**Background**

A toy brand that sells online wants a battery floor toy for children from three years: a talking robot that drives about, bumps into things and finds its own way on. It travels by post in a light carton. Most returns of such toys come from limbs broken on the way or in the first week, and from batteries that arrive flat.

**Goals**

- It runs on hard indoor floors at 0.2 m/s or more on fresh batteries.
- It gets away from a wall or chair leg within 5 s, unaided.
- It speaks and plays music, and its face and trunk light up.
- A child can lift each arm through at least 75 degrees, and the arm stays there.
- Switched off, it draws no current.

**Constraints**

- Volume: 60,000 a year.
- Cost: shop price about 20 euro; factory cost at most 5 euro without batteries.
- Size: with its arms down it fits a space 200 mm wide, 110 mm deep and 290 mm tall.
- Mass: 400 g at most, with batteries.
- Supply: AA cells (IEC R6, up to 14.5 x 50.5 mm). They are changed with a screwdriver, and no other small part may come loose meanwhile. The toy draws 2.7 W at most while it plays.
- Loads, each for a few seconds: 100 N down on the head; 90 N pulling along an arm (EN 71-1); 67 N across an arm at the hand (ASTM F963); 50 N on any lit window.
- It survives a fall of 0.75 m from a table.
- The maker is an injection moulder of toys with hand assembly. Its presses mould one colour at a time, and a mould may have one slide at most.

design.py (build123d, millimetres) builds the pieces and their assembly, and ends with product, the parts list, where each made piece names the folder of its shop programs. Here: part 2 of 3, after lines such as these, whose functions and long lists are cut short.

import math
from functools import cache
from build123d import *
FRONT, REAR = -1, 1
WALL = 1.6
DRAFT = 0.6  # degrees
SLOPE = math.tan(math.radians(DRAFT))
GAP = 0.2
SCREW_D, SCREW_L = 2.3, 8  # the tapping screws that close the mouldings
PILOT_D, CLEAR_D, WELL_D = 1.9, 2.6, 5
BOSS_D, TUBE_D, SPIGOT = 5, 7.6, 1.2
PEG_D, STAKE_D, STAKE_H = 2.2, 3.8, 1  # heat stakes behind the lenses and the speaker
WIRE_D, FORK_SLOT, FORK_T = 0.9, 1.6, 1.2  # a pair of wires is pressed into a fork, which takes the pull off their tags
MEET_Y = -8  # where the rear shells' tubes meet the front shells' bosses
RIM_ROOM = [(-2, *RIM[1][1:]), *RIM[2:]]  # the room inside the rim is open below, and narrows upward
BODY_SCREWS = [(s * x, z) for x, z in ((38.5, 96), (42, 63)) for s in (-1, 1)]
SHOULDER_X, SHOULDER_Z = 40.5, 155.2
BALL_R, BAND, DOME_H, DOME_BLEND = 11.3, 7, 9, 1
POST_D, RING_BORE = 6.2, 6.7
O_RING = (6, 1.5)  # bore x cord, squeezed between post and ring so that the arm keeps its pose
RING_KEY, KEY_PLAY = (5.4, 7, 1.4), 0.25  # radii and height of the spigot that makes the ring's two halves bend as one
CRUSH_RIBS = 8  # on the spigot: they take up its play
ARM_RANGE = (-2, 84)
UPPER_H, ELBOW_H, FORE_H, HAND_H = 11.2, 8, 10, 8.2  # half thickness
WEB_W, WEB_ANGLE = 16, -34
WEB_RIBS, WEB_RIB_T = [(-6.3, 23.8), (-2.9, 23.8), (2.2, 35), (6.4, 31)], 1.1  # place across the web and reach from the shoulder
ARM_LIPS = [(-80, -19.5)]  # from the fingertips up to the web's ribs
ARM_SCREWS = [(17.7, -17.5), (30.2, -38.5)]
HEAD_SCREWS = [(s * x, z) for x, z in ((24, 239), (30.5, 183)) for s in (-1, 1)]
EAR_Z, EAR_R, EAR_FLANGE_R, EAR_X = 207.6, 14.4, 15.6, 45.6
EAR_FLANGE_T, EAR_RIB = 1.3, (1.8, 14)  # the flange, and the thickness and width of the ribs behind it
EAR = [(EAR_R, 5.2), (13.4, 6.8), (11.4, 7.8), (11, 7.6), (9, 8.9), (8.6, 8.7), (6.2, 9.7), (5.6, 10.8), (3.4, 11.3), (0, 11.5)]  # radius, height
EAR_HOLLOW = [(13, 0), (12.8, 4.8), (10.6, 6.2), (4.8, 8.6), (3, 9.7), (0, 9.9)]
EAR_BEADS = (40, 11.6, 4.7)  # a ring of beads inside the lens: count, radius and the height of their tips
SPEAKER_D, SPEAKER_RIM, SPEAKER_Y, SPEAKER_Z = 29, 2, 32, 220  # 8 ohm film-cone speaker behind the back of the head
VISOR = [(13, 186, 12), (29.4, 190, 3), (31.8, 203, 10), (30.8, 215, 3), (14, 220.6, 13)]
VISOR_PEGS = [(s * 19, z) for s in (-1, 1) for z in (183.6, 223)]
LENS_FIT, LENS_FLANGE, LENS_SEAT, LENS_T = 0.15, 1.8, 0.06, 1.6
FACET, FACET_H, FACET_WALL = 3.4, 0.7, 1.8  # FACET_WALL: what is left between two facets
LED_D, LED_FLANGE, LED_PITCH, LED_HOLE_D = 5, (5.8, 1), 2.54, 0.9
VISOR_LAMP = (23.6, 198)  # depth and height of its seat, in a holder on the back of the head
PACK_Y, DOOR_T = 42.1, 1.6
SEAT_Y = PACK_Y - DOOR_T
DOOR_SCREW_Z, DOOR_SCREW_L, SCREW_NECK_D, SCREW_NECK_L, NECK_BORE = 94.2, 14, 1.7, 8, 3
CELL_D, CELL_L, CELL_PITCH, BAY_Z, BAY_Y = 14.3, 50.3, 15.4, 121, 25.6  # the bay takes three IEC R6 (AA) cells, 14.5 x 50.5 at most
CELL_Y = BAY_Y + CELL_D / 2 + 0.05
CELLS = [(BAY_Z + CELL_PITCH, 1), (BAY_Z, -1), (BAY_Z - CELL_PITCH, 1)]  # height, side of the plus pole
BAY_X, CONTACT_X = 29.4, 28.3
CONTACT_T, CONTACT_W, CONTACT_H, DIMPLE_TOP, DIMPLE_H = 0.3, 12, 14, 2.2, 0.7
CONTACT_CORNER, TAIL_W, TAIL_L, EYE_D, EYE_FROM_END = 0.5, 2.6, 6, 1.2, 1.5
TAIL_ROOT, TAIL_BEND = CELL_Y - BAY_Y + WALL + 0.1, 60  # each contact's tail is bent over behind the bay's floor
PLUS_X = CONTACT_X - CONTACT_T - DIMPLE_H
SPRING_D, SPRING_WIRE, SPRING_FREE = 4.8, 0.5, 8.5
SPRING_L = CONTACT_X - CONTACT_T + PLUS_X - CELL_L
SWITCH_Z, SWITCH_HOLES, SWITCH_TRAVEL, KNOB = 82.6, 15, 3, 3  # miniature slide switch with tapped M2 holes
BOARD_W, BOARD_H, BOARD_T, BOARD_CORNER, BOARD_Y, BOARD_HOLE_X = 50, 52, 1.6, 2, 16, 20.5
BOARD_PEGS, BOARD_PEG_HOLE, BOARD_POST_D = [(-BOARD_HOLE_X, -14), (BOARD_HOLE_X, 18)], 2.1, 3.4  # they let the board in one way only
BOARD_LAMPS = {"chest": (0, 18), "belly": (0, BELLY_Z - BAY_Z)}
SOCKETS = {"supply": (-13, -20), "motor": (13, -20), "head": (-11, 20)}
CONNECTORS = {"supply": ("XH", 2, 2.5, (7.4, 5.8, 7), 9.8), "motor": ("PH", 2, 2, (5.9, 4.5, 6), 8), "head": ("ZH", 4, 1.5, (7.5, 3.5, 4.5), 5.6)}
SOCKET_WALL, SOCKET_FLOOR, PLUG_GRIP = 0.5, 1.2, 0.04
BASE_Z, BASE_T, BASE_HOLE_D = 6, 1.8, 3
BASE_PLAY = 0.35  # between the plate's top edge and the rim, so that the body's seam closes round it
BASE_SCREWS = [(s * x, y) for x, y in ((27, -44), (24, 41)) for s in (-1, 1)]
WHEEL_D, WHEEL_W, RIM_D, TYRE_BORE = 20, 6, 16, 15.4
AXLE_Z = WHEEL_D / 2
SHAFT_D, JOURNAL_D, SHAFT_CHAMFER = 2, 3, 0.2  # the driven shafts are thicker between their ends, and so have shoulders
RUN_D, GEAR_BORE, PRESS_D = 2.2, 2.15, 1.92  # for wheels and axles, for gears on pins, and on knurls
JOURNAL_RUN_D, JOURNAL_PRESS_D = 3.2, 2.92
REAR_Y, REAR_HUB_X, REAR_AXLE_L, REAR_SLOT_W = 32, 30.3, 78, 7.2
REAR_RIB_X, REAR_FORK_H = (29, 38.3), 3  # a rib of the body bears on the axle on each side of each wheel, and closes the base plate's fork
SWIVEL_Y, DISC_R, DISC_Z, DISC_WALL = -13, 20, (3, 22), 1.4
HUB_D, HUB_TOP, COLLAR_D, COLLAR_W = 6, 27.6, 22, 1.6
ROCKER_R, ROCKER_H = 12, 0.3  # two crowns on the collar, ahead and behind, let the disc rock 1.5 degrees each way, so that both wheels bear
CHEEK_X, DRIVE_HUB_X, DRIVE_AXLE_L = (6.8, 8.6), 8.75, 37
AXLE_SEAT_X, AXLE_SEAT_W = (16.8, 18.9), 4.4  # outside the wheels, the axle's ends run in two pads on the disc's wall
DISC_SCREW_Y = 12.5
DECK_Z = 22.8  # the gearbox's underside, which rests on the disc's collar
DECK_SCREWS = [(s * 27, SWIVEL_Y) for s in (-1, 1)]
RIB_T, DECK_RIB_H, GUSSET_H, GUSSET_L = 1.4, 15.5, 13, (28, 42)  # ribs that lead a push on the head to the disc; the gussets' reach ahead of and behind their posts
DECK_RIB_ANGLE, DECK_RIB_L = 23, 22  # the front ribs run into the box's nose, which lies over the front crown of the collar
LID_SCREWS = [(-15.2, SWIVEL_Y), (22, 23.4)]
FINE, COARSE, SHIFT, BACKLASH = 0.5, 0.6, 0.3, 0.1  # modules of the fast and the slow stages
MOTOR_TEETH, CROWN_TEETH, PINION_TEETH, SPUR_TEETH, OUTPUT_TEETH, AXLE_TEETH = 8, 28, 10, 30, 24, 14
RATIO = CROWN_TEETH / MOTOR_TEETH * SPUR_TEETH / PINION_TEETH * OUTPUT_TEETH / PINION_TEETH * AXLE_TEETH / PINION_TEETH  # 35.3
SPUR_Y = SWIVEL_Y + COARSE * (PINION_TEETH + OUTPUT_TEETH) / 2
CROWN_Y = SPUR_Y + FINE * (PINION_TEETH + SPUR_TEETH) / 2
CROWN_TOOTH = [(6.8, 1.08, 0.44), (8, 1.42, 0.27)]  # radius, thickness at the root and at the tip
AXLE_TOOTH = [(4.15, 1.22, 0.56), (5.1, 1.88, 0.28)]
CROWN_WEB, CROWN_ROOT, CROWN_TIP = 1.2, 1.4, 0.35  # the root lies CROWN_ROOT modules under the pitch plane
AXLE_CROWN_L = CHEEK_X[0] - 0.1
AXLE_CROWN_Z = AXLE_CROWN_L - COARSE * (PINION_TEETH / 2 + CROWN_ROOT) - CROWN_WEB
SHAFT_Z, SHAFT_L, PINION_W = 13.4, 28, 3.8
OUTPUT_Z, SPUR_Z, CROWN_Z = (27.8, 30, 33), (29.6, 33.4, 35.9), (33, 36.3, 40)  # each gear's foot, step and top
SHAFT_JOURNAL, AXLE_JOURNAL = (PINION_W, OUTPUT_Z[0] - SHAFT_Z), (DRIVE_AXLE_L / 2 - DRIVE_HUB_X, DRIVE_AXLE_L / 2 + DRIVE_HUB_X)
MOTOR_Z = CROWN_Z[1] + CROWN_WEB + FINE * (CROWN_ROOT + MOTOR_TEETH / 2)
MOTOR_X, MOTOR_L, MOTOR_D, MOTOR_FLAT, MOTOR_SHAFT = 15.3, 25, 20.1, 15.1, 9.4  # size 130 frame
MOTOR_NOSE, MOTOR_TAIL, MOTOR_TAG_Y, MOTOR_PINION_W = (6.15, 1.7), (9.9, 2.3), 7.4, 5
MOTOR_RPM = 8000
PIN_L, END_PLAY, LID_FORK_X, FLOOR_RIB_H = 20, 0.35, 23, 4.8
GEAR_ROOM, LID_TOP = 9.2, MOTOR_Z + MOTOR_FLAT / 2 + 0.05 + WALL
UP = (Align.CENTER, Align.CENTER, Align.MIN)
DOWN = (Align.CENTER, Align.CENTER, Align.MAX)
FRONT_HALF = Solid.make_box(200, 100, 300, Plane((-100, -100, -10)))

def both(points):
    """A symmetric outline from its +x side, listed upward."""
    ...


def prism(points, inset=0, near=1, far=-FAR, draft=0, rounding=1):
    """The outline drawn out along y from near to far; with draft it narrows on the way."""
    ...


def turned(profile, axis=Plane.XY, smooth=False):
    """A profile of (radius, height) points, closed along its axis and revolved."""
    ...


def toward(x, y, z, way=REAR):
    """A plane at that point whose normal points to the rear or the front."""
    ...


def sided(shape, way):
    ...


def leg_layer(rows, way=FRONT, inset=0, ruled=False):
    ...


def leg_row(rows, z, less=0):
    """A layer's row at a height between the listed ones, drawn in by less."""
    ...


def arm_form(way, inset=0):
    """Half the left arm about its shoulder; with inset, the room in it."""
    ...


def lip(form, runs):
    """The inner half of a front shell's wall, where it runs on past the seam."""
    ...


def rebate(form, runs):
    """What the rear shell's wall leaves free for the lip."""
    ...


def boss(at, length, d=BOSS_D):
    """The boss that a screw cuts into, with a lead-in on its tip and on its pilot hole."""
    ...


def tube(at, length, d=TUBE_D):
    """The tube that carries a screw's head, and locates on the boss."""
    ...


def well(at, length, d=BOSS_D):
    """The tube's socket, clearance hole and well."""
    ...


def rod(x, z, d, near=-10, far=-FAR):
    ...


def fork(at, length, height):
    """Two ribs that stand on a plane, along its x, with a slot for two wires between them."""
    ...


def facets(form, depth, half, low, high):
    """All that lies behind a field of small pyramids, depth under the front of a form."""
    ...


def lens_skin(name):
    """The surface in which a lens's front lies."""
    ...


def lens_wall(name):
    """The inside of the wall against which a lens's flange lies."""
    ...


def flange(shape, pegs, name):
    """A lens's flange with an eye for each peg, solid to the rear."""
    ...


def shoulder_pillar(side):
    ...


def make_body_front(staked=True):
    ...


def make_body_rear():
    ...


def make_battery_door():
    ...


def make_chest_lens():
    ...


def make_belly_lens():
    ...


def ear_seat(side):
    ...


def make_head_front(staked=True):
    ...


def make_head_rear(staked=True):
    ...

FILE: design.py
def make_visor():
    skin, shape = lens_skin("visor"), both(VISOR)
    with BuildPart() as part:
        add(prism(shape, LENS_FIT - 0.25, -10, draft=DRAFT) & skin)
        add(flange(prism(shape, -LENS_FLANGE, -10), VISOR_PEGS, "visor"))
        add(Pos(0, LENS_SEAT + LENS_T, 0) * lens_wall("visor"), mode=Mode.SUBTRACT)
        add(prism(shape, 1.3, -9, draft=DRAFT) & facets(skin, FACET_WALL, VISOR[2][0], VISOR[0][1], VISOR[4][1]), mode=Mode.SUBTRACT)
        add([rod(x, z, PEG_D + GAP) for x, z in VISOR_PEGS], mode=Mode.SUBTRACT)
    return part.part


def make_ear_lens():
    with BuildPart() as part:
        add(turned([(EAR_FLANGE_R, 0), (EAR_FLANGE_R - 0.05, EAR_FLANGE_T), (EAR_R, EAR_FLANGE_T), (EAR_R - 0.1, EAR[0][1]), *EAR[1:]]))
        add(turned(EAR_HOLLOW), mode=Mode.SUBTRACT)
        count, radius, tip = EAR_BEADS
        with Locations((0, 0, tip)), PolarLocations(radius, count):
            Cone(0.3, 0.8, 1.5, align=UP)
    return part.part


# ================================================================ arms
def along_web(across, width, start, end):
    """A strip that runs from the ring into the upper arm."""
    corners = [(start, across - width / 2), (end, across - width / 2), (end, across + width / 2), (start, across + width / 2)]
    return [tuple(Vector(corner).rotate(Axis.Z, WEB_ANGLE))[:2] for corner in corners]


def ring_key(play=0):
    """The spigot on the ring's front half; with play, its groove in the rear half."""
    inner, outer, height = RING_KEY
    with BuildPart() as part:
        with BuildSketch(toward(0, 0, 0)):
            Circle(outer + play / 2)
            Circle(inner - play / 2, mode=Mode.SUBTRACT)
        extrude(amount=height + play)
        if not play:
            chamfer(part.edges().group_by(Axis.Y)[-1], 0.3)
            with Locations(toward(0, 0, 0)), PolarLocations(outer - 0.4, CRUSH_RIBS):
                Cone(0.6, 0.45, height - 0.3, align=UP)
    return part.part


@cache
def arm_half(way):
    """Half of the left arm, with its share of the ring and of the O-ring's groove. The front half's lip and spigot key into the rear half."""
    seam, thick = toward(0, 0, 0, way), BAND / 2
    groove = POST_D / 2 + 0.83 * O_RING[1]
    with BuildPart() as part:
        add(arm_form(way))
        add(turned([(BALL_R, 0), (BALL_R - 0.1, thick - 0.3), (BALL_R - 0.4, thick)], seam))
        add(prism(along_web(0, WEB_W, 6, 19), 0, 0, way * thick, 1, 0.5))
        ribs = [prism(along_web(across, WEB_RIB_T, BALL_R, reach), -0.1, way * UPPER_H, 0, DRAFT, 0.2) for across, reach in WEB_RIBS]
        add(arm_form(way, WALL) - ribs, mode=Mode.SUBTRACT)
        if way == FRONT:
            add([lip(arm_form, ARM_LIPS), ring_key()])
        else:
            add([rebate(arm_form, ARM_LIPS), ring_key(KEY_PLAY)], mode=Mode.SUBTRACT)
        add(turned([(groove, 0), (groove, 0.6 * O_RING[1]), (RING_BORE / 2, 0.6 * O_RING[1]), (RING_BORE / 2, thick - 0.4), (RING_BORE / 2 + 0.4, thick)], seam), mode=Mode.SUBTRACT)
        for (x, z), height in zip(ARM_SCREWS, (UPPER_H, FORE_H)):
            at = toward(x, SPIGOT, z)
            if way == FRONT:
                add(boss(at, height + SPIGOT - WALL))
            else:
                add(tube(at, height - SPIGOT - WALL))
                add(well(at, height), mode=Mode.SUBTRACT)
    return part.part


def make_left_arm_front():
    return arm_half(FRONT)


def make_left_arm_rear():
    return arm_half(REAR)


def make_right_arm_front():
    with BuildPart() as part:
        add(arm_half(FRONT))
        mirror(about=Plane.YZ, mode=Mode.REPLACE)
    return part.part


def make_right_arm_rear():
    with BuildPart() as part:
        add(arm_half(REAR))
        mirror(about=Plane.YZ, mode=Mode.REPLACE)
    return part.part


# ================================================================ base plate and gearbox
def make_base_plate():
    inset, top = WALL + BASE_PLAY, BASE_Z + BASE_T
    rim = leg_row(RIM_ROOM, top + 0.7 * WALL)
    rows = [(z + 0.7 * inset, *rim[1:]) for z in (BASE_Z, top)]
    with BuildPart() as part:
        for way in (FRONT, REAR):
            add(sided(leg_layer(rows, way, inset, ruled=True), way))
        mirror(about=Plane.YZ)
        # the well in which the drive disc turns, and the posts for the gearbox
        swivel = Plane((0, SWIVEL_Y, 0))
        add(turned([(DISC_R + 2.5, top), (DISC_R + 2.3, DECK_Z)], swivel))
        for x, y in DECK_SCREWS:
            add(boss(Plane((x, y, DECK_Z)), DECK_Z - top))
            for way, length in zip((FRONT, REAR), GUSSET_L):
                for z, reach, thick in ((0, length, RIB_T), (GUSSET_H, 0.6 * length, RIB_T - 2 * SLOPE * GUSSET_H)):
                    with BuildSketch(Plane((x, y + way * (1.5 + reach) / 2, top + z))):
                        Rectangle(thick, reach - 1.5)
                loft(ruled=True)
            with BuildSketch(Plane((x - math.copysign(3.6, x), y, top))):
                Rectangle(4.2, RIB_T)
            extrude(amount=DECK_Z - top - 2, taper=DRAFT)
        add(turned([(DISC_R + 0.9, BASE_Z), (DISC_R + 1.1, DECK_Z)], swivel), mode=Mode.SUBTRACT)
        # forks for the rear axle on both sides of each wheel's slot, the outer ones closed, and two stiffening ribs
        slot = REAR_HUB_X - GAP
        with BuildSketch(Plane.XY.offset(top)):
            for x, width in ((slot - 0.9, 1.8), (slot + REAR_SLOT_W + 1.5, 3)):
                with GridLocations(2 * x, 0, 2, 1), Locations((0, REAR_Y)):
                    Rectangle(width, 7)
        extrude(amount=REAR_FORK_H, taper=DRAFT)
        with BuildSketch(Plane.XY.offset(top)):
            with Locations((0, REAR_Y - 12)):
                Rectangle(96, 1.2)
            with Locations((0, (REAR_Y - 12 + SWIVEL_Y + DISC_R + 1.6) / 2)):
                Rectangle(1.2, REAR_Y - 12 - SWIVEL_Y - DISC_R - 1.6)
        extrude(amount=4.6, taper=DRAFT)
        with BuildSketch(Plane.YZ):
            with Locations((REAR_Y, AXLE_Z)):
                Circle(RUN_D / 2)
                Polygon((-RUN_D / 2, 0), (RUN_D / 2, 0), (RUN_D / 2 + 0.01, 0.4), (RUN_D / 2 + 0.5, 1), (-RUN_D / 2 - 0.5, 1), (-RUN_D / 2 - 0.01, 0.4), align=None)
        extrude(amount=REAR_AXLE_L / 2 + 0.1, both=True, mode=Mode.SUBTRACT)
        with BuildSketch(Plane.XY.offset(BASE_Z)):
            with GridLocations(2 * slot + REAR_SLOT_W, 0, 2, 1), Locations((0, REAR_Y)):
                RectangleRounded(REAR_SLOT_W, WHEEL_D + 0.6, 0.6)
            with Locations(*BASE_SCREWS):
                Circle(BASE_HOLE_D / 2)
        extrude(amount=BASE_T, mode=Mode.SUBTRACT)
    return part.part


def gearbox_plan(grow=0):
    """The gears' room along y, and the motor's room across its end."""
    side, half = GEAR_ROOM + grow, MOTOR_D / 2 + 0.3 + grow
    end, nose = MOTOR_X + MOTOR_L + 0.25 + grow, SWIVEL_Y - side
    with BuildSketch() as plan:
        Polygon((-side, nose), (side, nose), (side, CROWN_Y - half), (end, CROWN_Y - half), (end, CROWN_Y + half), (-side, CROWN_Y + half), align=None)
        fillet(plan.vertices().group_by(Axis.X)[0] + plan.vertices().group_by(Axis.Y)[0].group_by(Axis.X)[-1], 6 + grow)
    return plan.face()


def motor_seats():
    """The bores for the nose and the tail of a size 130 motor."""
    nose, tail = MOTOR_NOSE[0] / 2 + 0.05, MOTOR_TAIL[0] / 2 + 0.05
    return turned([(nose, -2), (nose, 0), (tail, 0), (tail, MOTOR_L + 4)], Plane((MOTOR_X, CROWN_Y, MOTOR_Z), z_dir=(1, 0, 0)))


def gearbox_shell(way):
    """The wall of the gearbox's lower (-1) or upper (1) half, with the seats of the motor's nose and tail."""
    split = Pos(0, 0, MOTOR_Z)
    depth = LID_TOP - MOTOR_Z if way > 0 else MOTOR_Z - DECK_Z
    floor = MOTOR_Z + way * (depth - WALL)
    with BuildPart() as part:
        extrude(split * gearbox_plan(1.4), depth, dir=(0, 0, way), taper=way * DRAFT)
        extrude(split * gearbox_plan(), depth - WALL, dir=(0, 0, way), taper=DRAFT, mode=Mode.SUBTRACT)
        with BuildSketch(Plane((MOTOR_X - 0.85, CROWN_Y, floor))):
            Rectangle(1.5, MOTOR_D + 1.4)
        extrude(amount=depth - WALL, dir=(0, 0, -way), taper=DRAFT)
        add(motor_seats(), mode=Mode.SUBTRACT)
    return part.part


def pin_boss(y, foot, tip):
    """A boss from a floor to a tip. Its drafted bore locates a pin at the floor, and lets a shaft run further up."""
    at, length = Plane((0, y, tip), z_dir=(0, 0, tip - foot)), abs(tip - foot)
    mouth = SHAFT_D / 2 + 0.01 + SLOPE * length
    return turned([(2.2 + SLOPE * length, -length), (2.2, 0)], at) - turned([(SHAFT_D / 2 + 0.01, -length), (mouth, -0.4), (mouth + 0.3, 0)], at)


def lug_toward_box(x, y):
    """From a lid screw to the nearest point of the gearbox's wall."""
    return ((x, y), (-GEAR_ROOM - 0.9, y)) if x < 0 else ((x, y), (x, CROWN_Y + MOTOR_D / 2 + 1.2))

def make_gearbox_tray():
    floor = DECK_Z + WALL
    with BuildPart() as part:
        add(gearbox_shell(-1))
        with BuildSketch(Plane.XY.offset(DECK_Z)):
            deck, ear, reach = DISC_R + 2.3, TUBE_D / 2 + 0.5, DECK_SCREWS[1][0]
            touch = Vector(1, 0).rotate(Axis.Z, math.degrees(math.acos((deck - ear) / reach)))
            flank = [(ear * touch.X + reach, ear * touch.Y), (deck * touch.X, deck * touch.Y)]
            with Locations((0, SWIVEL_Y)):
                Circle(deck)
                Polygon(*both([(x, -y) for x, y in reversed(flank)] + flank), align=None)
            with Locations(*DECK_SCREWS):
                Circle(ear)
            with Locations((LID_SCREWS[1][0], LID_SCREWS[1][1] - 2)):
                SlotOverall(11, 7, rotation=90)
        extrude(amount=WALL)
        # a sleeve round each of the deck's screws, tied to the box by two ribs
        with BuildSketch(Plane.XY.offset(floor)):
            with Locations(*DECK_SCREWS):
                Circle(TUBE_D / 2 + 0.2)
            beside = WELL_D / 2 + 0.3
            with Locations((0, SWIVEL_Y + beside + RIB_T / 2)), GridLocations(2 * reach - 4.2, 0, 2, 1):
                Rectangle(4.2, WELL_D + 0.3, align=(Align.CENTER, Align.MAX))
            with Locations((0, SWIVEL_Y + beside)), GridLocations(reach + GEAR_ROOM + 0.7, 0, 2, 1):
                Rectangle(reach - GEAR_ROOM - 0.7, RIB_T)
            for side in (-1, 1):
                with Locations(Location((side * reach, SWIVEL_Y), side * DECK_RIB_ANGLE)), Locations((-side * (beside + DECK_RIB_L / 2), 0)):
                    Rectangle(DECK_RIB_L, RIB_T)
            add(gearbox_plan(0.5), mode=Mode.SUBTRACT)
        extrude(amount=DECK_RIB_H, taper=DRAFT)
        for x, y in DECK_SCREWS:
            add(tube(Plane((x, y, DECK_Z)), 0.1))
            add(well(Plane((x, y, DECK_Z)), WALL + DECK_RIB_H + 1), mode=Mode.SUBTRACT)
        for x, y in LID_SCREWS:
            start, end = map(Vector, lug_toward_box(x, y))
            add(boss(Plane((x, y, MOTOR_Z + SPIGOT)), MOTOR_Z + SPIGOT - floor))
            start += (end - start).normalized() * 1.8
            with BuildSketch(Plane((start + end) / 2 + Vector(0, 0, floor), x_dir=end - start)):
                Rectangle((end - start).length, 1.4)
            extrude(amount=MOTOR_Z - floor - 1, taper=DRAFT)
        # the sleeve for the disc's hub, a rib over the collar's track, the bosses of the two pins, and the ribs under the motor
        swivel = Plane((0, SWIVEL_Y, 0))
        add(turned([(HUB_D / 2 + 1.7, floor), (HUB_D / 2 + 1.6, HUB_TOP - 0.1)], swivel))
        add(turned([(HUB_D / 2 + 0.5, DECK_Z), (HUB_D / 2 + 0.1, DECK_Z + 0.4), (HUB_D / 2 + 0.15, HUB_TOP)], swivel), mode=Mode.SUBTRACT)
        with BuildSketch(Plane((0, SPUR_Y, floor))):
            with GridLocations(GEAR_ROOM + 2, 0, 2, 1):
                Rectangle(GEAR_ROOM - 1, RIB_T)
        extrude(amount=FLOOR_RIB_H, taper=DRAFT)
        add([pin_boss(SPUR_Y, floor, SPUR_Z[0] - 0.05), pin_boss(CROWN_Y, floor, CROWN_Z[0] - 0.05)])
        with BuildSketch(Plane((MOTOR_X + MOTOR_L / 2, CROWN_Y, floor))):
            with GridLocations(14, 0, 2, 1):
                Rectangle(1.2, MOTOR_D + 1.4)
        extrude(amount=MOTOR_Z - MOTOR_FLAT / 2 - 0.05 - floor, taper=DRAFT)
    return part.part


def tag_notches():
    return [Solid.make_box(3, 1.6, 2.8, Plane((MOTOR_X + MOTOR_L - 0.5, CROWN_Y + side * MOTOR_TAG_Y - 0.8, MOTOR_Z))) for side in (-1, 1)]


def make_gearbox_lid():
    ceiling = LID_TOP - WALL
    with BuildPart() as part:
        add(gearbox_shell(1))
        for x, y in LID_SCREWS:
            start, end = map(Vector, lug_toward_box(x, y))
            at = Plane((x, y, MOTOR_Z + SPIGOT))
            with BuildSketch(Plane((start + end) / 2 + Vector(0, 0, MOTOR_Z), x_dir=end - start)):
                Rectangle((end - start).length, TUBE_D - 0.6)
            extrude(amount=SPIGOT + WALL, taper=DRAFT)
            add(tube(at, WALL))
            add(well(at, 2), mode=Mode.SUBTRACT)
        add(pin_boss(SWIVEL_Y, ceiling, SPUR_Z[2] + 0.6))
        add([pin_boss(y, ceiling, CROWN_Z[2] + END_PLAY) for y in (SPUR_Y, CROWN_Y)])
        # a finger that keeps the spur gear down, notches for the motor's tags, and a fork for its wires
        with BuildSketch(Plane((0, SPUR_Y - 2.6, ceiling))):
            Rectangle(2, 2)
        extrude(amount=SPUR_Z[2] + END_PLAY - ceiling, taper=DRAFT)
        add(tag_notches(), mode=Mode.SUBTRACT)
        add(fork(Plane((LID_FORK_X, CROWN_Y, LID_TOP)), 6, 3.5))
    return part.part


# ================================================================ drive disc
def axle_seats():
    """The room in which the drive axle runs: in the cheeks and in the pads."""
    journal, end = JOURNAL_RUN_D / 2, RUN_D / 2
    half = [(journal, DRIVE_HUB_X), (end, DRIVE_HUB_X), (end, AXLE_SEAT_X[1])]
    return turned([(r, -x) for r, x in reversed(half)] + half, Plane((0, 0, AXLE_Z), z_dir=(1, 0, 0)))


def disc_half(way):
    """A cup of the drive disc below (-1) or above (1) the axle, with a cheek and a pad for the axle on the two sides of each wheel."""
    split = Plane((0, 0, AXLE_Z), z_dir=(0, 0, way))
    depth = abs(DISC_Z[way > 0] - AXLE_Z)
    bore = DISC_R - DISC_WALL
    with BuildPart() as part:
        add(turned([(DISC_R, 0), (DISC_R - SLOPE * depth, depth - 0.8), (DISC_R - 0.9, depth)], split))
        add(turned([(bore + 0.1, 0), (bore + 0.1 - SLOPE * depth, depth - DISC_WALL)], split), mode=Mode.SUBTRACT)
        with BuildSketch(split.offset(depth - DISC_WALL)):
            for (inner, outer), width in ((CHEEK_X, 10), (AXLE_SEAT_X, AXLE_SEAT_W)):
                with GridLocations(inner + outer, 0, 2, 1):
                    Rectangle(outer - inner, width)
        extrude(amount=DISC_WALL - depth, taper=DRAFT)
        add(axle_seats(), mode=Mode.SUBTRACT)
    return part.part


def disc_pillar(side):
    return Plane((0, side * DISC_SCREW_Y, AXLE_Z - SPIGOT), z_dir=(0, 0, -1))


def collar():
    """The ring on the disc. The gearbox rests on its two crowns; the rest of it stops the disc's rocking."""
    with BuildPart() as part:
        with BuildSketch(Plane.XY.offset(DISC_Z[1])):
            Circle((COLLAR_D + COLLAR_W) / 2)
            Circle((COLLAR_D - COLLAR_W) / 2, mode=Mode.SUBTRACT)
        extrude(amount=DECK_Z - DISC_Z[1] + ROCKER_H)
        with BuildSketch(Plane.XZ):
            with Locations((0, DECK_Z - ROCKER_R)):
                Circle(ROCKER_R)
                Rectangle(2 * DISC_R, 2 * (ROCKER_R - ROCKER_H))
        extrude(amount=DISC_R, both=True, mode=Mode.INTERSECT)
    return part.part


def make_drive_disc():
    ceiling, thrust = DISC_Z[1] - DISC_WALL, SHAFT_Z + PINION_W + 0.15
    with BuildPart() as part:
        add(disc_half(1))
        hub = HUB_D / 2
        add(turned([(hub - 0.05, thrust), (hub, ceiling), (hub, DISC_Z[1]), (hub - 0.06, HUB_TOP - 0.4), (hub - 0.45, HUB_TOP)]))
        add(collar())
        add([boss(disc_pillar(side), ceiling - AXLE_Z + SPIGOT) for side in (-1, 1)])
        waist, r = DISC_Z[1] - DISC_WALL / 2, JOURNAL_RUN_D / 2
        add(turned([(r + 0.35, thrust), (r + SLOPE * (waist - thrust), thrust + 0.3), (r, waist), (r + SLOPE * (HUB_TOP - waist), HUB_TOP)]), mode=Mode.SUBTRACT)
    return part.part


def make_disc_cover():
    depth = AXLE_Z - SPIGOT - DISC_Z[0]
    with BuildPart() as part:
        add(disc_half(-1))
        for side in (-1, 1):
            add(tube(disc_pillar(side), depth))
            add(well(disc_pillar(side), depth), mode=Mode.SUBTRACT)
        with BuildSketch(Plane.XY.offset(DISC_Z[0])):
            with GridLocations(2 * (DRIVE_HUB_X + 3.7), 0, 2, 1):
                RectangleRounded(WHEEL_W + 1, 17.8, 0.8)
        extrude(amount=DISC_WALL, mode=Mode.SUBTRACT)
    return part.part


def bore(d, length):
    """A hole for a shaft, with a lead-in at both ends."""
    return turned([(d / 2 + 0.2, 0), (d / 2, 0.3), (d / 2, length - 0.3), (d / 2 + 0.2, length)])


def make_drive_wheel():
    end, r = WHEEL_W + 0.6, RIM_D / 2
    with BuildPart() as part:
        add(turned([(2.2, 0), (2.4, 0.6), (r + 1, 0.6), (r + 1, 1.6), (r, 1.6), (r - 0.05, end - 0.4), (r - 0.4, end), (r - 1.3, end), (r - 1.4, 2), (2.4, 2), (2.3, end)]))
        add(bore(PRESS_D, end), mode=Mode.SUBTRACT)
    return part.part


def make_tyre():
    with BuildPart() as part:
        with BuildSketch(Plane.XZ) as section:
            with Locations((TYRE_BORE / 2, 0)):
                Rectangle((WHEEL_D - TYRE_BORE) / 2, WHEEL_W - 1.2, align=(Align.MIN, Align.MIN))
            fillet(section.vertices().group_by(Axis.X)[-1], 1)
        revolve(axis=Axis.Z)
    return part.part


def make_rear_wheel():
    end, r = WHEEL_W + 0.7, WHEEL_D / 2
    mid = end - WHEEL_W / 2
    with BuildPart() as part:
        add(turned([(2.2, 0), (2.4, mid - 0.7), (r - 1.6, mid - 0.7), (r - 1.5, 0.7), (r - 0.6, 0.7), (r - 0.06, 1.3), (r, mid), (r - 0.06, end - 0.6), (r - 0.6, end),
                    (r - 1.5, end), (r - 1.6, mid + 0.7), (2.4, mid + 0.7), (2.3, end)]))
        add(bore(RUN_D, end), mode=Mode.SUBTRACT)
    return part.part


def steel_shaft(length):
    with BuildPart() as part:
        Cylinder(SHAFT_D / 2, length, align=UP)
        chamfer(part.edges().filter_by(GeomType.CIRCLE), SHAFT_CHAMFER)
    return part.part


def stepped_profile(length, start, end):
    """Radius and height along a shaft whose journal reaches from start to end."""
    thin, thick, edge = SHAFT_D / 2, JOURNAL_D / 2, SHAFT_CHAMFER
    return [(thin - edge, 0), (thin, edge), (thin, start), (thick - edge / 2, start), (thick, start + edge),
            (thick, end - edge), (thick - edge / 2, end), (thin, end), (thin, length - edge), (thin - edge, length)]


def make_vertical_shaft():
    """The pinion and the output gear are pressed home to its shoulders, which sets its end play in the disc."""
    with BuildPart() as part:
        add(turned(stepped_profile(SHAFT_L, *SHAFT_JOURNAL)))
    return part.part


def make_drive_axle():
    """Both wheels are pressed home to its shoulders."""
    with BuildPart() as part:
        add(turned(stepped_profile(DRIVE_AXLE_L, *AXLE_JOURNAL)))
    return part.part


def make_rear_axle():
    return steel_shaft(REAR_AXLE_L)


# ================================================================ gears
def involute(module, count, shift, first):
    """The outline of a 20 degree spur gear whose first tooth points at the angle first."""
    angle, inv = math.radians(20), lambda a: math.tan(a) - a
    pitch = module * count / 2
    base, root, tip = pitch * math.cos(angle), pitch + module * (shift - 1.25), pitch + module * min(shift + 1, 1.1)
    half = lambda r: math.degrees((math.pi / 2 + 2 * shift * math.tan(angle) - BACKLASH / 2 / module) / count + inv(angle) - inv(math.acos(min(base / r, 1))))
    radii = [root + (tip - root) * k / 5 for k in range(6)]
    spot = lambda r, a: Vector(r, 0).rotate(Axis.Z, a)
    with BuildSketch() as sketch:
        with BuildLine():
            for k in range(count):
                mid, after = first + 360 * k / count, first + 360 * (k + 1) / count
                Spline([spot(r, mid - half(r)) for r in radii])
                Line(spot(tip, mid - half(tip)), spot(tip, mid + half(tip)))
                Spline([spot(r, mid + half(r)) for r in reversed(radii)])
                Line(spot(root, mid + half(root)), spot(root, after - half(root)))
        make_face()
    return sketch.face()


def crown(module, count, tooth):
    """A crown wheel on z = 0 with a gap toward +x. Its teeth get wider at the root and finer at the tip toward the rim."""
    top = CROWN_WEB + module * CROWN_ROOT + CROWN_TIP
    ends = [Wire.make_polygon([(r, -root / 2, CROWN_WEB), (r, root / 2, CROWN_WEB), (r, tip / 2, top), (r, -tip / 2, top)]) for r, root, tip in tooth]
    one = Solid.make_loft(ends, True)
    with BuildPart() as part:
        Cylinder(tooth[1][0] + 0.2, CROWN_WEB, align=UP)
        with PolarLocations(0, count, 180 / count):
            add(one)
    return part.part


def pinion(module, count, width, first):
    with BuildPart() as part:
        extrude(involute(module, count, SHIFT, first), width, dir=(0, 0, 1))
        add(bore(PRESS_D, width), mode=Mode.SUBTRACT)
    return part.part


def make_motor_pinion():
    return pinion(FINE, MOTOR_TEETH, MOTOR_PINION_W, 0)


def make_shaft_pinion():
    return pinion(COARSE, PINION_TEETH, PINION_W, 180)


def make_crown_gear():
    step, top = (z - CROWN_Z[0] for z in CROWN_Z[1:])
    with BuildPart() as part:
        extrude(involute(FINE, PINION_TEETH, SHIFT, 270 + 180 / PINION_TEETH), step, dir=(0, 0, 1))
        add(Pos(0, 0, step) * crown(FINE, CROWN_TEETH, CROWN_TOOTH))
        add(turned([(2.3, step), (2.2, top)]))
        add(bore(GEAR_BORE, top), mode=Mode.SUBTRACT)
    return part.part


def make_spur_gear():
    step, top = (z - SPUR_Z[0] for z in SPUR_Z[1:])
    with BuildPart() as part:
        extrude(involute(COARSE, PINION_TEETH, SHIFT, 270 + 180 / PINION_TEETH), step, dir=(0, 0, 1))
        extrude(Pos(0, 0, step) * involute(FINE, SPUR_TEETH, -SHIFT, 90), top - step, dir=(0, 0, 1))
        add(bore(GEAR_BORE, top), mode=Mode.SUBTRACT)
    return part.part


def make_output_gear():
    step, top = (z - OUTPUT_Z[0] for z in OUTPUT_Z[1:])
    with BuildPart() as part:
        add(turned([(3.5, 0), (3.6, step)]))
        extrude(Pos(0, 0, step) * involute(COARSE, OUTPUT_TEETH, -SHIFT, 90), top - step, dir=(0, 0, 1))
        add(bore(PRESS_D, top), mode=Mode.SUBTRACT)
    return part.part


def make_axle_crown():
    """Its hub bears on the disc's cheek, and runs on to the disc's axis."""
    with BuildPart() as part:
        add(turned([(2.7, 0), (2.8, AXLE_CROWN_Z + CROWN_WEB), (2.7, AXLE_CROWN_L)]))
        add(Pos(0, 0, AXLE_CROWN_Z) * crown(COARSE, AXLE_TEETH, AXLE_TOOTH))
        add(bore(JOURNAL_PRESS_D, AXLE_CROWN_L), mode=Mode.SUBTRACT)
    return part.part


# ================================================================ contacts and board
def tail_hinge():
    """The line about which a contact's tail is bent, one thickness above the plate."""
    return Axis((0, -TAIL_ROOT, 2 * CONTACT_T), (-1, 0, 0))


def tail_point(y):
    """Where a point of the flat tail comes to lie."""
    arc = 1.5 * CONTACT_T * math.radians(TAIL_BEND)
    return Vector(Vertex(0, y + arc, CONTACT_T / 2).rotate(tail_hinge(), TAIL_BEND))


def contact(poles, bent):
    """A plate that lies along x, with a dimple for each pole: a plus pole bears on it, or a spring sits round it. An end contact's tail has an eye."""
    with BuildPart() as part:
        with BuildSketch() as flat:
            Rectangle(CONTACT_W + (poles - 1) * CELL_PITCH, CONTACT_H)
            Rectangle(TAIL_W, CONTACT_H / 2 + TAIL_L, align=(Align.CENTER, Align.MAX))
            fillet(flat.vertices(), CONTACT_CORNER)
            if poles == 1:
                with Locations((0, EYE_FROM_END - CONTACT_H / 2 - TAIL_L)):
                    Circle(EYE_D / 2, mode=Mode.SUBTRACT)
        extrude(amount=CONTACT_T)
        for z, mode in ((CONTACT_T, Mode.ADD), (0, Mode.SUBTRACT)):
            with Locations((0, 0, z)), GridLocations(CELL_PITCH, 0, poles, 1):
                Cone(DIMPLE_TOP / 2 + DIMPLE_H, DIMPLE_TOP / 2, DIMPLE_H, align=UP, mode=mode)
        if bent:
            arc = 1.5 * CONTACT_T * math.radians(TAIL_BEND)
            tip = part.part & Pos(0, -TAIL_ROOT - arc, 0) * FRONT_HALF
            add(Pos(0, -TAIL_ROOT, 0) * FRONT_HALF, mode=Mode.SUBTRACT)
            revolve(part.faces().sort_by(Axis.Y)[0], tail_hinge(), TAIL_BEND)
            add((Pos(0, arc, 0) * tip).rotate(tail_hinge(), TAIL_BEND))
    return part.part


def make_end_contact(bent=True):
    return contact(1, bent)


def make_bridge_contact(bent=True):
    return contact(2, bent)


def make_cell_spring():
    with BuildPart() as part:
        Cylinder(SPRING_D / 2, SPRING_L, align=UP)
        Cylinder(SPRING_D / 2 - SPRING_WIRE, SPRING_L, align=UP, mode=Mode.SUBTRACT)
    return part.part


def make_sound_board():
    with BuildPart() as part:
        with BuildSketch():
            RectangleRounded(BOARD_W, BOARD_H, BOARD_CORNER)
            with GridLocations(2 * BOARD_HOLE_X, 0, 2, 1):
                Circle(CLEAR_D / 2, mode=Mode.SUBTRACT)
            with Locations(*BOARD_PEGS):
                Circle(BOARD_PEG_HOLE / 2, mode=Mode.SUBTRACT)
            with Locations(*BOARD_LAMPS.values()), GridLocations(LED_PITCH, 0, 2, 1):
                Circle(LED_HOLE_D / 2, mode=Mode.SUBTRACT)
        extrude(amount=BOARD_T)
    return part.part


# ================================================================ bought parts
def pan_head(d, height, top):
    """A pan head on z = 0 with its cross recess."""
    with BuildPart() as part:
        add(turned([(d / 2, 0), (d / 2, 0.55 * height), (top / 2, height)]))
        with Locations((0, 0, height)), PolarLocations(0, 2, angular_range=180):
            Box(0.5 * d, 0.5, 0.55 * height, align=DOWN, mode=Mode.SUBTRACT)
    return part.part


def make_screw():
    with BuildPart() as part:
        add(pan_head(4.4, 1.9, 2.9))
        add(turned([(0.25, -SCREW_L), (SCREW_D / 2, 1.84 - SCREW_L), (SCREW_D / 2, 0)]))
    return part.part


def make_door_screw():
    with BuildPart() as part:
        add(pan_head(4.4, 1.9, 2.9))
        add(turned([(0.25, -DOOR_SCREW_L), (SCREW_D / 2, 1.84 - DOOR_SCREW_L), (SCREW_D / 2, -SCREW_NECK_L), (SCREW_NECK_D / 2, -SCREW_NECK_L), (SCREW_NECK_D / 2, 0)]))
    return part.part


def make_switch_screw():
    with BuildPart() as part:
        add(pan_head(4, 1.6, 2.4))
        add(turned([(0.75, -4), (1, -3.76), (1, 0)]))
    return part.part


def make_gear_pin():
    return steel_shaft(PIN_L)


def make_friction_ring():
    bore, cord = O_RING
    with BuildPart() as part:
        Torus((bore + cord) / 2, cord / 2)
    return part.part


def make_cell():
    r = CELL_D / 2
    with BuildPart() as part:
        add(turned([(r - 0.4, 0), (r, 0.5), (r, CELL_L - 1.7), (r - 0.4, CELL_L - 1.2), (2.55, CELL_L - 1.2), (2.55, CELL_L)]))
    return part.part


def make_motor():
    """The can, with its front face on z = 0, its flats toward x and its two solder tags."""
    with BuildPart() as part:
        Cylinder(MOTOR_D / 2, MOTOR_L, align=DOWN)
        Box(MOTOR_FLAT, MOTOR_D + 1, MOTOR_L, align=DOWN, mode=Mode.INTERSECT)
        Cylinder(MOTOR_NOSE[0] / 2, MOTOR_NOSE[1], align=UP)
        with Locations((0, 0, -MOTOR_L)):
            Cylinder(MOTOR_TAIL[0] / 2, MOTOR_TAIL[1], align=DOWN)
            with Locations((1.3, 0)), GridLocations(0, 2 * MOTOR_TAG_Y, 1, 2):
                Box(2, 0.4, 3.6, align=DOWN)
        with Locations((0, 0, MOTOR_NOSE[1])):
            Cylinder(SHAFT_D / 2 + 0.03, MOTOR_L, align=DOWN, mode=Mode.SUBTRACT)
    return part.part


def make_motor_shaft():
    with BuildPart() as part:
        with Locations((0, 0, MOTOR_NOSE[1] - MOTOR_L + 0.05)):
            add(steel_shaft(MOTOR_L - MOTOR_NOSE[1] + MOTOR_SHAFT - 0.05))
    return part.part


def make_switch():
    """The flange's face on z = 0, the body and its three tags behind it."""
    with BuildPart() as part:
        Box(19.6, 5.6, 0.5, align=DOWN)
        Box(11, 5.6, 5.4, align=DOWN)
        with GridLocations(SWITCH_HOLES, 0, 2, 1):
            Cylinder(1.6, 2, align=DOWN)
            Cylinder(1, 2, align=DOWN, mode=Mode.SUBTRACT)
        Box(KNOB + SWITCH_TRAVEL, KNOB + 0.1, 2.5, align=DOWN, mode=Mode.SUBTRACT)
        with Locations((0, 0, -5.4)), GridLocations(3, 0, 3, 1):
            Box(0.4, 1.6, 3, align=DOWN)
    return part.part


def make_switch_knob():
    with BuildPart() as part:
        with Locations((0, 0, -2.45)):
            Box(KNOB, KNOB, 7.4, align=UP)
        chamfer(part.edges().group_by(Axis.Z)[-1], 0.4)
    return part.part


def make_speaker():
    """The rim's face on z = 0, the basket, magnet and tag board behind it."""
    r = SPEAKER_D / 2
    with BuildPart() as part:
        add(turned([(0, 0.9), (4, 1.8), (r - 1.6, 0.6), (r - 1.6, 0), (r, 0), (r, SPEAKER_RIM), (r - 2, SPEAKER_RIM), (r - 3, 3.6), (7, 4.2), (7, 8)]))
        with Locations((0, -9.4, 3.4)):
            Box(9, 3, 1.4, align=UP)
    return part.part


def make_lamp():
    with BuildPart() as part:
        Cylinder(LED_FLANGE[0] / 2, LED_FLANGE[1], align=UP)
        Cylinder(LED_D / 2, 6.1, align=UP)
        with Locations((0, 0, 6.1)):
            Sphere(LED_D / 2)
        with GridLocations(LED_PITCH, 0, 2, 1):
            Box(0.5, 0.5, 4, align=DOWN)
    return part.part


def socket(name):
    """A JST header, with the slot that keys its plug."""
    width, depth, height = CONNECTORS[name][3]
    with BuildPart() as part:
        Box(width, depth, height, align=UP)
        with Locations((0, 0, SOCKET_FLOOR)):
            Box(width - 2 * SOCKET_WALL, depth - 2 * SOCKET_WALL, height, align=UP, mode=Mode.SUBTRACT)
            Box(1.2, depth, height, align=(Align.CENTER, Align.MIN, Align.MIN), mode=Mode.SUBTRACT)
    return part.part


def plug(name):
    """The crimp housing that is pushed into that header, with its key and the flange to grip it by."""
    (width, depth, height), top = CONNECTORS[name][3:]
    with BuildPart() as part:
        with Locations((0, 0, SOCKET_FLOOR)):
            Box(width - 2 * SOCKET_WALL + PLUG_GRIP, depth - 2 * SOCKET_WALL + PLUG_GRIP, top - SOCKET_FLOOR, align=UP)
            chamfer(part.edges().group_by(Axis.Z)[0], 0.3)
        with Locations((0, 0, top)):
            Box(1.1, depth / 2, top - SOCKET_FLOOR - 0.5, align=(Align.CENTER, Align.MIN, Align.MAX))
            Box(width, depth, 0.8, align=DOWN)
    return part.part


def make_supply_socket():
    return socket("supply")


def make_motor_socket():
    return socket("motor")


def make_head_socket():
    return socket("head")


def make_supply_plug():
    return plug("supply")


def make_motor_plug():
    return plug("motor")


def make_head_plug():
    return plug("head")


if __name__ == "__main__":
    screw, switch_screw, pin, friction_ring, cell, lamp = make_screw(), make_switch_screw(), make_gear_pin(), make_friction_ring(), make_cell(), make_lamp()
    ear, tyre, drive_wheel, rear_wheel = make_ear_lens(), make_tyre(), make_drive_wheel(), make_rear_wheel()
    end_contact, bridge_contact, cell_spring = make_end_contact(), make_bridge_contact(), make_cell_spring()

    def across(x, y, z, side):
        """A place whose z points to that side of the robot, and whose y points to the rear."""
        return Plane((x, y, z), x_dir=(0, 0, -side), z_dir=(side, 0, 0)).location

    def seated(pillar):
        return pillar.offset(WALL).location * screw

    left, right, disc = Pos(SHOULDER_X, 0, SHOULDER_Z), Pos(-SHOULDER_X, 0, SHOULDER_Z), Pos(0, SWIVEL_Y, 0)
    board = toward(0, BOARD_Y, BAY_Z, FRONT).location
    on_board = {name: board * Pos(x, y, BOARD_T) for name, (x, y) in (SOCKETS | BOARD_LAMPS).items()}
    switch = toward(0, SEAT_Y - WALL, SWITCH_Z).location
    motor = across(MOTOR_X, CROWN_Y, MOTOR_Z, -1)

    assembly = Compound(children=[
        Pos() * make_body_front(),  # Body front-1
        Pos() * make_body_rear(),  # Body rear-1
        Pos() * make_chest_lens(),  # Chest lens-1
        Pos() * make_belly_lens(),  # Belly lens-1
        *[seated(toward(x, MEET_Y, z)) for x, z in BODY_SCREWS],  # Body screw
        *[seated(shoulder_pillar(side)) for side in (1, -1)],  # Shoulder screw
        Pos() * make_head_front(),  # Head front-1
        Pos() * make_head_rear(),  # Head rear-1
        Pos() * make_visor(),  # Visor-1
        *[ear_seat(side).location * ear for side in (1, -1)],  # Ear lens
        toward(0, SPEAKER_Y, SPEAKER_Z, FRONT).location * make_speaker(),  # Speaker-1
        *[seated(toward(x, MEET_Y, z)) for x, z in HEAD_SCREWS],  # Head screw
        toward(0, *VISOR_LAMP, FRONT).location * lamp,  # Lamp-1
        *[on_board[name] * lamp for name in BOARD_LAMPS],  # Lamp
        left * make_left_arm_front(),  # Left arm front-1
        left * make_left_arm_rear(),  # Left arm rear-1
        right * make_right_arm_front(),  # Right arm front-1
        right * make_right_arm_rear(),  # Right arm rear-1
        *[seated(toward(side * (SHOULDER_X + x), SPIGOT, SHOULDER_Z + z)) for side in (1, -1) for x, z in ARM_SCREWS],  # Arm screw
        *[toward(side * SHOULDER_X, 0, SHOULDER_Z).location * friction_ring for side in (1, -1)],  # Friction ring
        Pos() * make_battery_door(),  # Battery door-1
        toward(0, PACK_Y, DOOR_SCREW_Z).location * make_door_screw(),  # Door screw-1
        *[across(side * (PLUS_X - CELL_L), CELL_Y, z, side) * cell for z, side in CELLS],  # Cell
        *[across(-side * (CONTACT_X - CONTACT_T), CELL_Y, z, side) * cell_spring for z, side in CELLS],  # Cell spring
        *[across(side * CONTACT_X, CELL_Y, BAY_Z - side * CELL_PITCH, -side) * end_contact for side in (1, -1)],  # End contact
        *[across(side * CONTACT_X, CELL_Y, BAY_Z + side * CELL_PITCH / 2, -side) * bridge_contact for side in (1, -1)],  # Bridge contact
        switch * make_switch(),  # Switch-1
        switch * Pos(-SWITCH_TRAVEL / 2, 0, 0) * make_switch_knob(),  # Switch knob-1
        *[switch * Pos(side * SWITCH_HOLES / 2, 0, WALL) * switch_screw for side in (1, -1)],  # Switch screw
        board * make_sound_board(),  # Sound board-1
        on_board["supply"] * make_supply_socket(),  # Supply socket-1
        on_board["motor"] * make_motor_socket(),  # Motor socket-1
        on_board["head"] * make_head_socket(),  # Head socket-1
        on_board["supply"] * make_supply_plug(),  # Supply plug-1
        on_board["motor"] * make_motor_plug(),  # Motor plug-1
        on_board["head"] * make_head_plug(),  # Head plug-1
        *[board * Pos(side * BOARD_HOLE_X, 0, BOARD_T) * screw for side in (1, -1)],  # Board screw
        Pos() * make_base_plate(),  # Base plate-1
        *[Location((x, y, BASE_Z), (180, 0, 0)) * screw for x, y in BASE_SCREWS],  # Base screw
        across(-REAR_AXLE_L / 2, REAR_Y, AXLE_Z, 1) * make_rear_axle(),  # Rear axle-1
        *[across(side * REAR_HUB_X, REAR_Y, AXLE_Z, side) * rear_wheel for side in (1, -1)],  # Rear wheel
        Pos() * make_gearbox_tray(),  # Gearbox tray-1
        Pos() * make_gearbox_lid(),  # Gearbox lid-1
        *[seated(Plane((x, y, DECK_Z))) for x, y in DECK_SCREWS],  # Gearbox screw
        *[seated(Plane((x, y, MOTOR_Z + SPIGOT))) for x, y in LID_SCREWS],  # Lid screw
        motor * make_motor(),  # Motor-1
        motor * make_motor_shaft(),  # Motor shaft-1
        motor * Pos(0, 0, MOTOR_SHAFT - MOTOR_PINION_W) * make_motor_pinion(),  # Motor pinion-1
        *[Pos(0, y, DECK_Z + WALL) * pin for y in (SPUR_Y, CROWN_Y)],  # Gear pin
        Pos(0, CROWN_Y, CROWN_Z[0]) * make_crown_gear(),  # Crown gear-1
        Pos(0, SPUR_Y, SPUR_Z[0]) * make_spur_gear(),  # Spur gear-1
        disc * Pos(0, 0, OUTPUT_Z[0]) * make_output_gear(),  # Output gear-1
        disc * Pos(0, 0, SHAFT_Z) * make_vertical_shaft(),  # Vertical shaft-1
        disc * Pos(0, 0, SHAFT_Z) * make_shaft_pinion(),  # Shaft pinion-1
        disc * make_drive_disc(),  # Drive disc-1
        disc * make_disc_cover(),  # Disc cover-1
        *[disc * seated(disc_pillar(side)) for side in (1, -1)],  # Disc screw
        across(-DRIVE_AXLE_L / 2, SWIVEL_Y, AXLE_Z, 1) * make_drive_axle(),  # Drive axle-1
        across(-AXLE_CROWN_L, SWIVEL_Y, AXLE_Z, 1) * make_axle_crown(),  # Axle crown-1
        *[across(side * DRIVE_HUB_X, SWIVEL_Y, AXLE_Z, side) * drive_wheel for side in (-1, 1)],  # Drive wheel
        *[across(side * (DRIVE_HUB_X + 1.6), SWIVEL_Y, AXLE_Z, side) * tyre for side in (-1, 1)],  # Tyre
    ])

    def copies(name, count):
        return [f"{name}-{k + 1}" for k in range(count)]

    def made(name, material, finish, **more):
        return {name: {"folder": name.lower().replace(" ", "_"), "material": material, "finish": finish, **more}}

    def put(names, way, travel):
        return {"put": [names] if isinstance(names, str) else names, "from": way, "travel": travel}

    def lead(colour, *points):
        """A 28 AWG wire through points of the frame, each with the way it runs there."""
        return {"d": WIRE_D, "finish": f"{colour} plastic", "through": [["frame", list(at), list(way)] for at, way in points]}

    def pole(name, k):
        """Where a wire leaves a plug; its poles are counted from 0."""
        (x, z), (_, poles, pitch, _, top) = SOCKETS[name], CONNECTORS[name]
        return x + (k - (poles - 1) / 2) * pitch, BOARD_Y - BOARD_T - top, BAY_Z + z

    def pair(name, k, colours, *points):
        """Two wires from a plug's pole k and the next, side by side; a point's third entry leads from their middle to the second one."""
        route = [(pole(name, k + 0.5), AHEAD, (CONNECTORS[name][2] / 2, 0)), *points]
        return [lead(colour, *[(Vector(at) + Vector(apart) * side, way) for at, way, apart in route]) for colour, side in zip(colours, (-1, 1))]

    LEFT, RIGHT, BEHIND, AHEAD, ABOVE, BELOW = [1, 0, 0], [-1, 0, 0], [0, 1, 0], [0, -1, 0], [0, 0, 1], [0, 0, -1]
    WHITE, BLACK, RED, BLUE = "white plastic", "black plastic", "#e41810 translucent plastic", "#1030d0 translucent plastic"
    POM, NYLON = ("acetal (POM)", "#f0f0e8 plastic"), ("PA6", "#e8dcb8 plastic")
    TAPPING = {"bought": f"TAPPING {SCREW_D}x{SCREW_L}"}
    MOTOR = "brushed DC motor with knurled shaft, size 130, 3-6 V, 8000 rpm at 4.5 V and 0.3 A"
    SWITCH = "miniature slide switch, 30 V 1 A"
    RUN = 720 * AXLE_TEETH / PINION_TEETH  # what the vertical shaft turns in a straight run of two turns of the wheels
    JST = {"finish": "#f0ead6 plastic", "material": "PA6", "grams": 0.15}
    palm = [SHOULDER_X + 40, -HAND_H, SHOULDER_Z - 57]
    tail = tail_point(-CONTACT_H / 2 - TAIL_L)
    contact_tail = lambda side: (side * (CONTACT_X - tail.Z), CELL_Y + tail.Y, BAY_Z - side * CELL_PITCH)
    switch_tag = lambda x: (x, SEAT_Y - WALL - 8.4, SWITCH_Z)

    product = {
        "name": "Talking bump-and-go toy robot",
        "yearly": 60000,
        "pieces": {
            **made("Body front", "ABS", WHITE, set=True), **made("Body rear", "ABS", WHITE),
            **made("Head front", "ABS", WHITE, set=True), **made("Head rear", "ABS", WHITE, set=True),
            **made("Left arm front", "ABS", WHITE), **made("Left arm rear", "ABS", WHITE),
            **made("Right arm front", "ABS", WHITE), **made("Right arm rear", "ABS", WHITE),
            **made("Visor", "ABS", BLUE), **made("Belly lens", "ABS", BLUE), **made("Chest lens", "ABS", RED), **made("Ear lens", "ABS", RED),
            **made("Battery door", "ABS", WHITE), **made("Base plate", "ABS", WHITE),
            **made("Gearbox tray", "ABS", BLACK), **made("Gearbox lid", "ABS", BLACK), **made("Drive disc", "acetal (POM)", BLACK), **made("Disc cover", "ABS", BLACK),
            **made("Motor pinion", *NYLON), **made("Crown gear", *POM), **made("Spur gear", *NYLON), **made("Output gear", *POM),
            **made("Shaft pinion", *NYLON), **made("Axle crown", *POM),
            **made("Drive wheel", "PP", WHITE), **made("Tyre", "TPE", "black rubber"), **made("Rear wheel", "PP", BLACK),
            **made("Vertical shaft", "cold-heading steel C10C", "nickel"), **made("Drive axle", "cold-heading steel C10C", "nickel"),
            **made("Rear axle", "cold-heading steel C10C", "nickel"),
            **made("End contact", "steel DC01", "nickel", set=True), **made("Bridge contact", "steel DC01", "nickel", set=True),
            **made("Cell spring", "spring steel", "nickel"),
            **made("Sound board", "FR4", "green"),
            **{f"{place} screw": TAPPING for place in ("Body", "Shoulder", "Head", "Arm", "Board", "Base", "Gearbox", "Lid", "Disc")},
            "Door screw": {"bought": f"necked pan-head tapping screw {SCREW_D} x {DOOR_SCREW_L}", "finish": "zinc steel", "material": "steel", "grams": 0.4,
                           "threads": [{"male": True, "d": SCREW_D, "pitch": -1, "from": [0, 0, -SCREW_NECK_L], "to": [0, 0, -DOOR_SCREW_L]}]},
            "Switch screw": {"bought": "ISO7045 M2x4"},
            "Gear pin": {"bought": f"ISO2338 {SHAFT_D}x{PIN_L}"},
            "Friction ring": {"bought": f"ORING {O_RING[0]}x{O_RING[1]}", "material": "rubber NBR"},
            "Cell": {"bought": "CELL AA"},
            "Lamp": {"bought": "LED 5"},
            "Motor": {"bought": MOTOR, "finish": "zinc steel", "material": "steel", "grams": 15},
            "Motor shaft": {"bought": MOTOR, "finish": "steel", "material": "steel", "grams": 1},
            "Switch": {"bought": SWITCH, "finish": "nickel", "material": "steel", "grams": 1,
                       "threads": [{"male": False, "d": 2, "pitch": 0.4, "from": [side * SWITCH_HOLES / 2, 0, 0], "to": [side * SWITCH_HOLES / 2, 0, -2]} for side in (1, -1)]},
            "Switch knob": {"bought": SWITCH, "finish": BLACK, "material": "PA6", "grams": 0.1},
            "Speaker": {"bought": "speaker 29 mm, 8 ohm 0.25 W, film cone", "finish": "zinc steel", "material": "steel", "grams": 6},
            **{f"{name.title()} {half}": {"bought": f"JST {series} {kind}, {poles} poles, {pitch} mm pitch", **JST}
               for name, (series, poles, pitch, *_) in CONNECTORS.items() for half, kind in (("socket", "header"), ("plug", "crimp housing"))},
        },
        "bodies": {
            "frame": ["Body front-1"],
            "left arm": ["Left arm front-1", "Left arm rear-1", "Arm screw-1", "Arm screw-2", "Friction ring-1"],
            "right arm": ["Right arm front-1", "Right arm rear-1", "Arm screw-3", "Arm screw-4", "Friction ring-2"],
            "disc": ["Drive disc-1", "Disc cover-1", *copies("Disc screw", 2)],
            "drive wheel": ["Drive axle-1", "Axle crown-1", *copies("Drive wheel", 2), *copies("Tyre", 2)],
            "left rear": ["Rear wheel-1"],
            "right rear": ["Rear wheel-2"],
            "shaft": ["Vertical shaft-1", "Shaft pinion-1", "Output gear-1"],
            "spur": ["Spur gear-1"],
            "crown": ["Crown gear-1"],
            "rotor": ["Motor shaft-1", "Motor pinion-1"],
            "knob": ["Switch knob-1"],
        },
        "joins": [
            ["Chest lens-1", "Body front-1", "stake"], ["Belly lens-1", "Body front-1", "stake"], ["Visor-1", "Head front-1", "stake"], ["Speaker-1", "Head rear-1", "stake"],
            ["Lamp-1", "Head rear-1", "glue"], ["Lamp-2", "Sound board-1", "solder"], ["Lamp-3", "Sound board-1", "solder"],
            ["Cell spring-1", "End contact-2", "solder"], ["Cell spring-2", "Bridge contact-1", "solder"], ["Cell spring-3", "Bridge contact-2", "solder"],
            *[[f"{name.title()} socket-1", "Sound board-1", "solder"] for name in SOCKETS],
            *[[f"{name.title()} plug-1", f"{name.title()} socket-1", "press"] for name in SOCKETS],
            ["Motor pinion-1", "Motor shaft-1", "press"], ["Output gear-1", "Vertical shaft-1", "press"], ["Shaft pinion-1", "Vertical shaft-1", "press"],
            ["Axle crown-1", "Drive axle-1", "press"], ["Drive wheel-1", "Drive axle-1", "press"], ["Drive wheel-2", "Drive axle-1", "press"],
            ["Tyre-1", "Drive wheel-1", "press"], ["Tyre-2", "Drive wheel-2", "press"],
        ],
        # The swivel is counted from the vertical shaft, not from the frame: the disc's heading is the sum of the two
        "joints": [
            {"name": "vertical shaft", "type": "hinge", "on": "frame", "moves": "shaft", "at": [0, SWIVEL_Y, OUTPUT_Z[0]], "axis": ABOVE},
            {"name": "swivel", "type": "hinge", "on": "shaft", "moves": "disc", "at": [0, SWIVEL_Y, DECK_Z], "axis": ABOVE},
            {"name": "drive axle", "type": "hinge", "on": "disc", "moves": "drive wheel", "at": [0, SWIVEL_Y, AXLE_Z], "axis": LEFT},
            {"name": "left rear wheel", "type": "hinge", "on": "frame", "moves": "left rear", "at": [REAR_HUB_X, REAR_Y, AXLE_Z], "axis": LEFT},
            {"name": "right rear wheel", "type": "hinge", "on": "frame", "moves": "right rear", "at": [-REAR_HUB_X, REAR_Y, AXLE_Z], "axis": LEFT},
            {"name": "left shoulder", "type": "hinge", "on": "frame", "moves": "left arm", "at": [SHOULDER_X, 0, SHOULDER_Z], "axis": AHEAD,
             "range": ARM_RANGE, "holds_by": ["Friction ring-1", "Body front-1"]},
            {"name": "right shoulder", "type": "hinge", "on": "frame", "moves": "right arm", "at": [-SHOULDER_X, 0, SHOULDER_Z], "axis": BEHIND,
             "range": ARM_RANGE, "holds_by": ["Friction ring-2", "Body front-1"]},
            {"name": "spur gear", "type": "hinge", "on": "frame", "moves": "spur", "at": [0, SPUR_Y, SPUR_Z[1]], "axis": ABOVE},
            {"name": "crown gear", "type": "hinge", "on": "frame", "moves": "crown", "at": [0, CROWN_Y, CROWN_Z[1]], "axis": ABOVE},
            {"name": "motor", "type": "hinge", "on": "frame", "moves": "rotor", "at": [MOTOR_X, CROWN_Y, MOTOR_Z], "axis": LEFT},
            {"name": "switch", "type": "slide", "on": "frame", "moves": "knob", "at": [0, SEAT_Y, SWITCH_Z], "axis": LEFT, "range": [0, SWITCH_TRAVEL]},
        ],
        "stops": [{"joint": "switch", "at": end, "between": ["Switch knob-1", "Switch-1"]} for end in (0, SWITCH_TRAVEL)]
        + [{"joint": f"{side.lower()} shoulder", "at": end, "between": [f"{side} arm front-1", stop]}
           for side in ("Left", "Right") for end, stop in zip(ARM_RANGE, ("Body front-1", "Head front-1"))],
        # The disc is a differential. Both wheels are fast on the axle, so the disc can turn on the floor only if a tyre slides, which takes 18 mN m
        # (0.7 N of grip each, 25.5 apart). Running asks 0.7 mN m of it and the collar 2 to 5, so it keeps its course, and the body swings in behind it
        # like a trailer: 227 rpm, 0.24 m/s. Against a wall a tyre slides anyway, the shaft's torque rises to 7 mN m or more, and the disc turns until the way is free.
        "couples": [
            {"follows": "swivel", "drive": "drive axle", "ratio": -AXLE_TEETH / PINION_TEETH, "between": ["Shaft pinion-1", "Axle crown-1"]},
            {"follows": "spur gear", "drive": "vertical shaft", "ratio": -OUTPUT_TEETH / PINION_TEETH, "between": ["Spur gear-1", "Output gear-1"]},
            {"follows": "crown gear", "drive": "spur gear", "ratio": -SPUR_TEETH / PINION_TEETH, "between": ["Crown gear-1", "Spur gear-1"]},
            {"follows": "motor", "drive": "crown gear", "ratio": CROWN_TEETH / MOTOR_TEETH, "between": ["Motor pinion-1", "Crown gear-1"]},
        ],
        # The motor gives 0.6 mN m running and 2.5 mN m stalled; the three stages up to the vertical shaft pass on 60% of it.
        # The shafts run greased in the mouldings, at 0.05 m/s and 0.3 MPa at most, and so does the acetal collar on the gearbox.
        "drives": [
            {"joint": "vertical shaft", "by": ["Motor-1", "Motor shaft-1"], "rated": 0.009, "peak": 0.038, "speed": round(6 * MOTOR_RPM / RATIO * AXLE_TEETH / PINION_TEETH)},
        ],
        "rolls": {"along": AHEAD, "wheels": [["drive axle", "Tyre-1"], ["drive axle", "Tyre-2"], ["left rear wheel", "Rear wheel-1"], ["right rear wheel", "Rear wheel-2"]], "driven_by": "drive axle"},
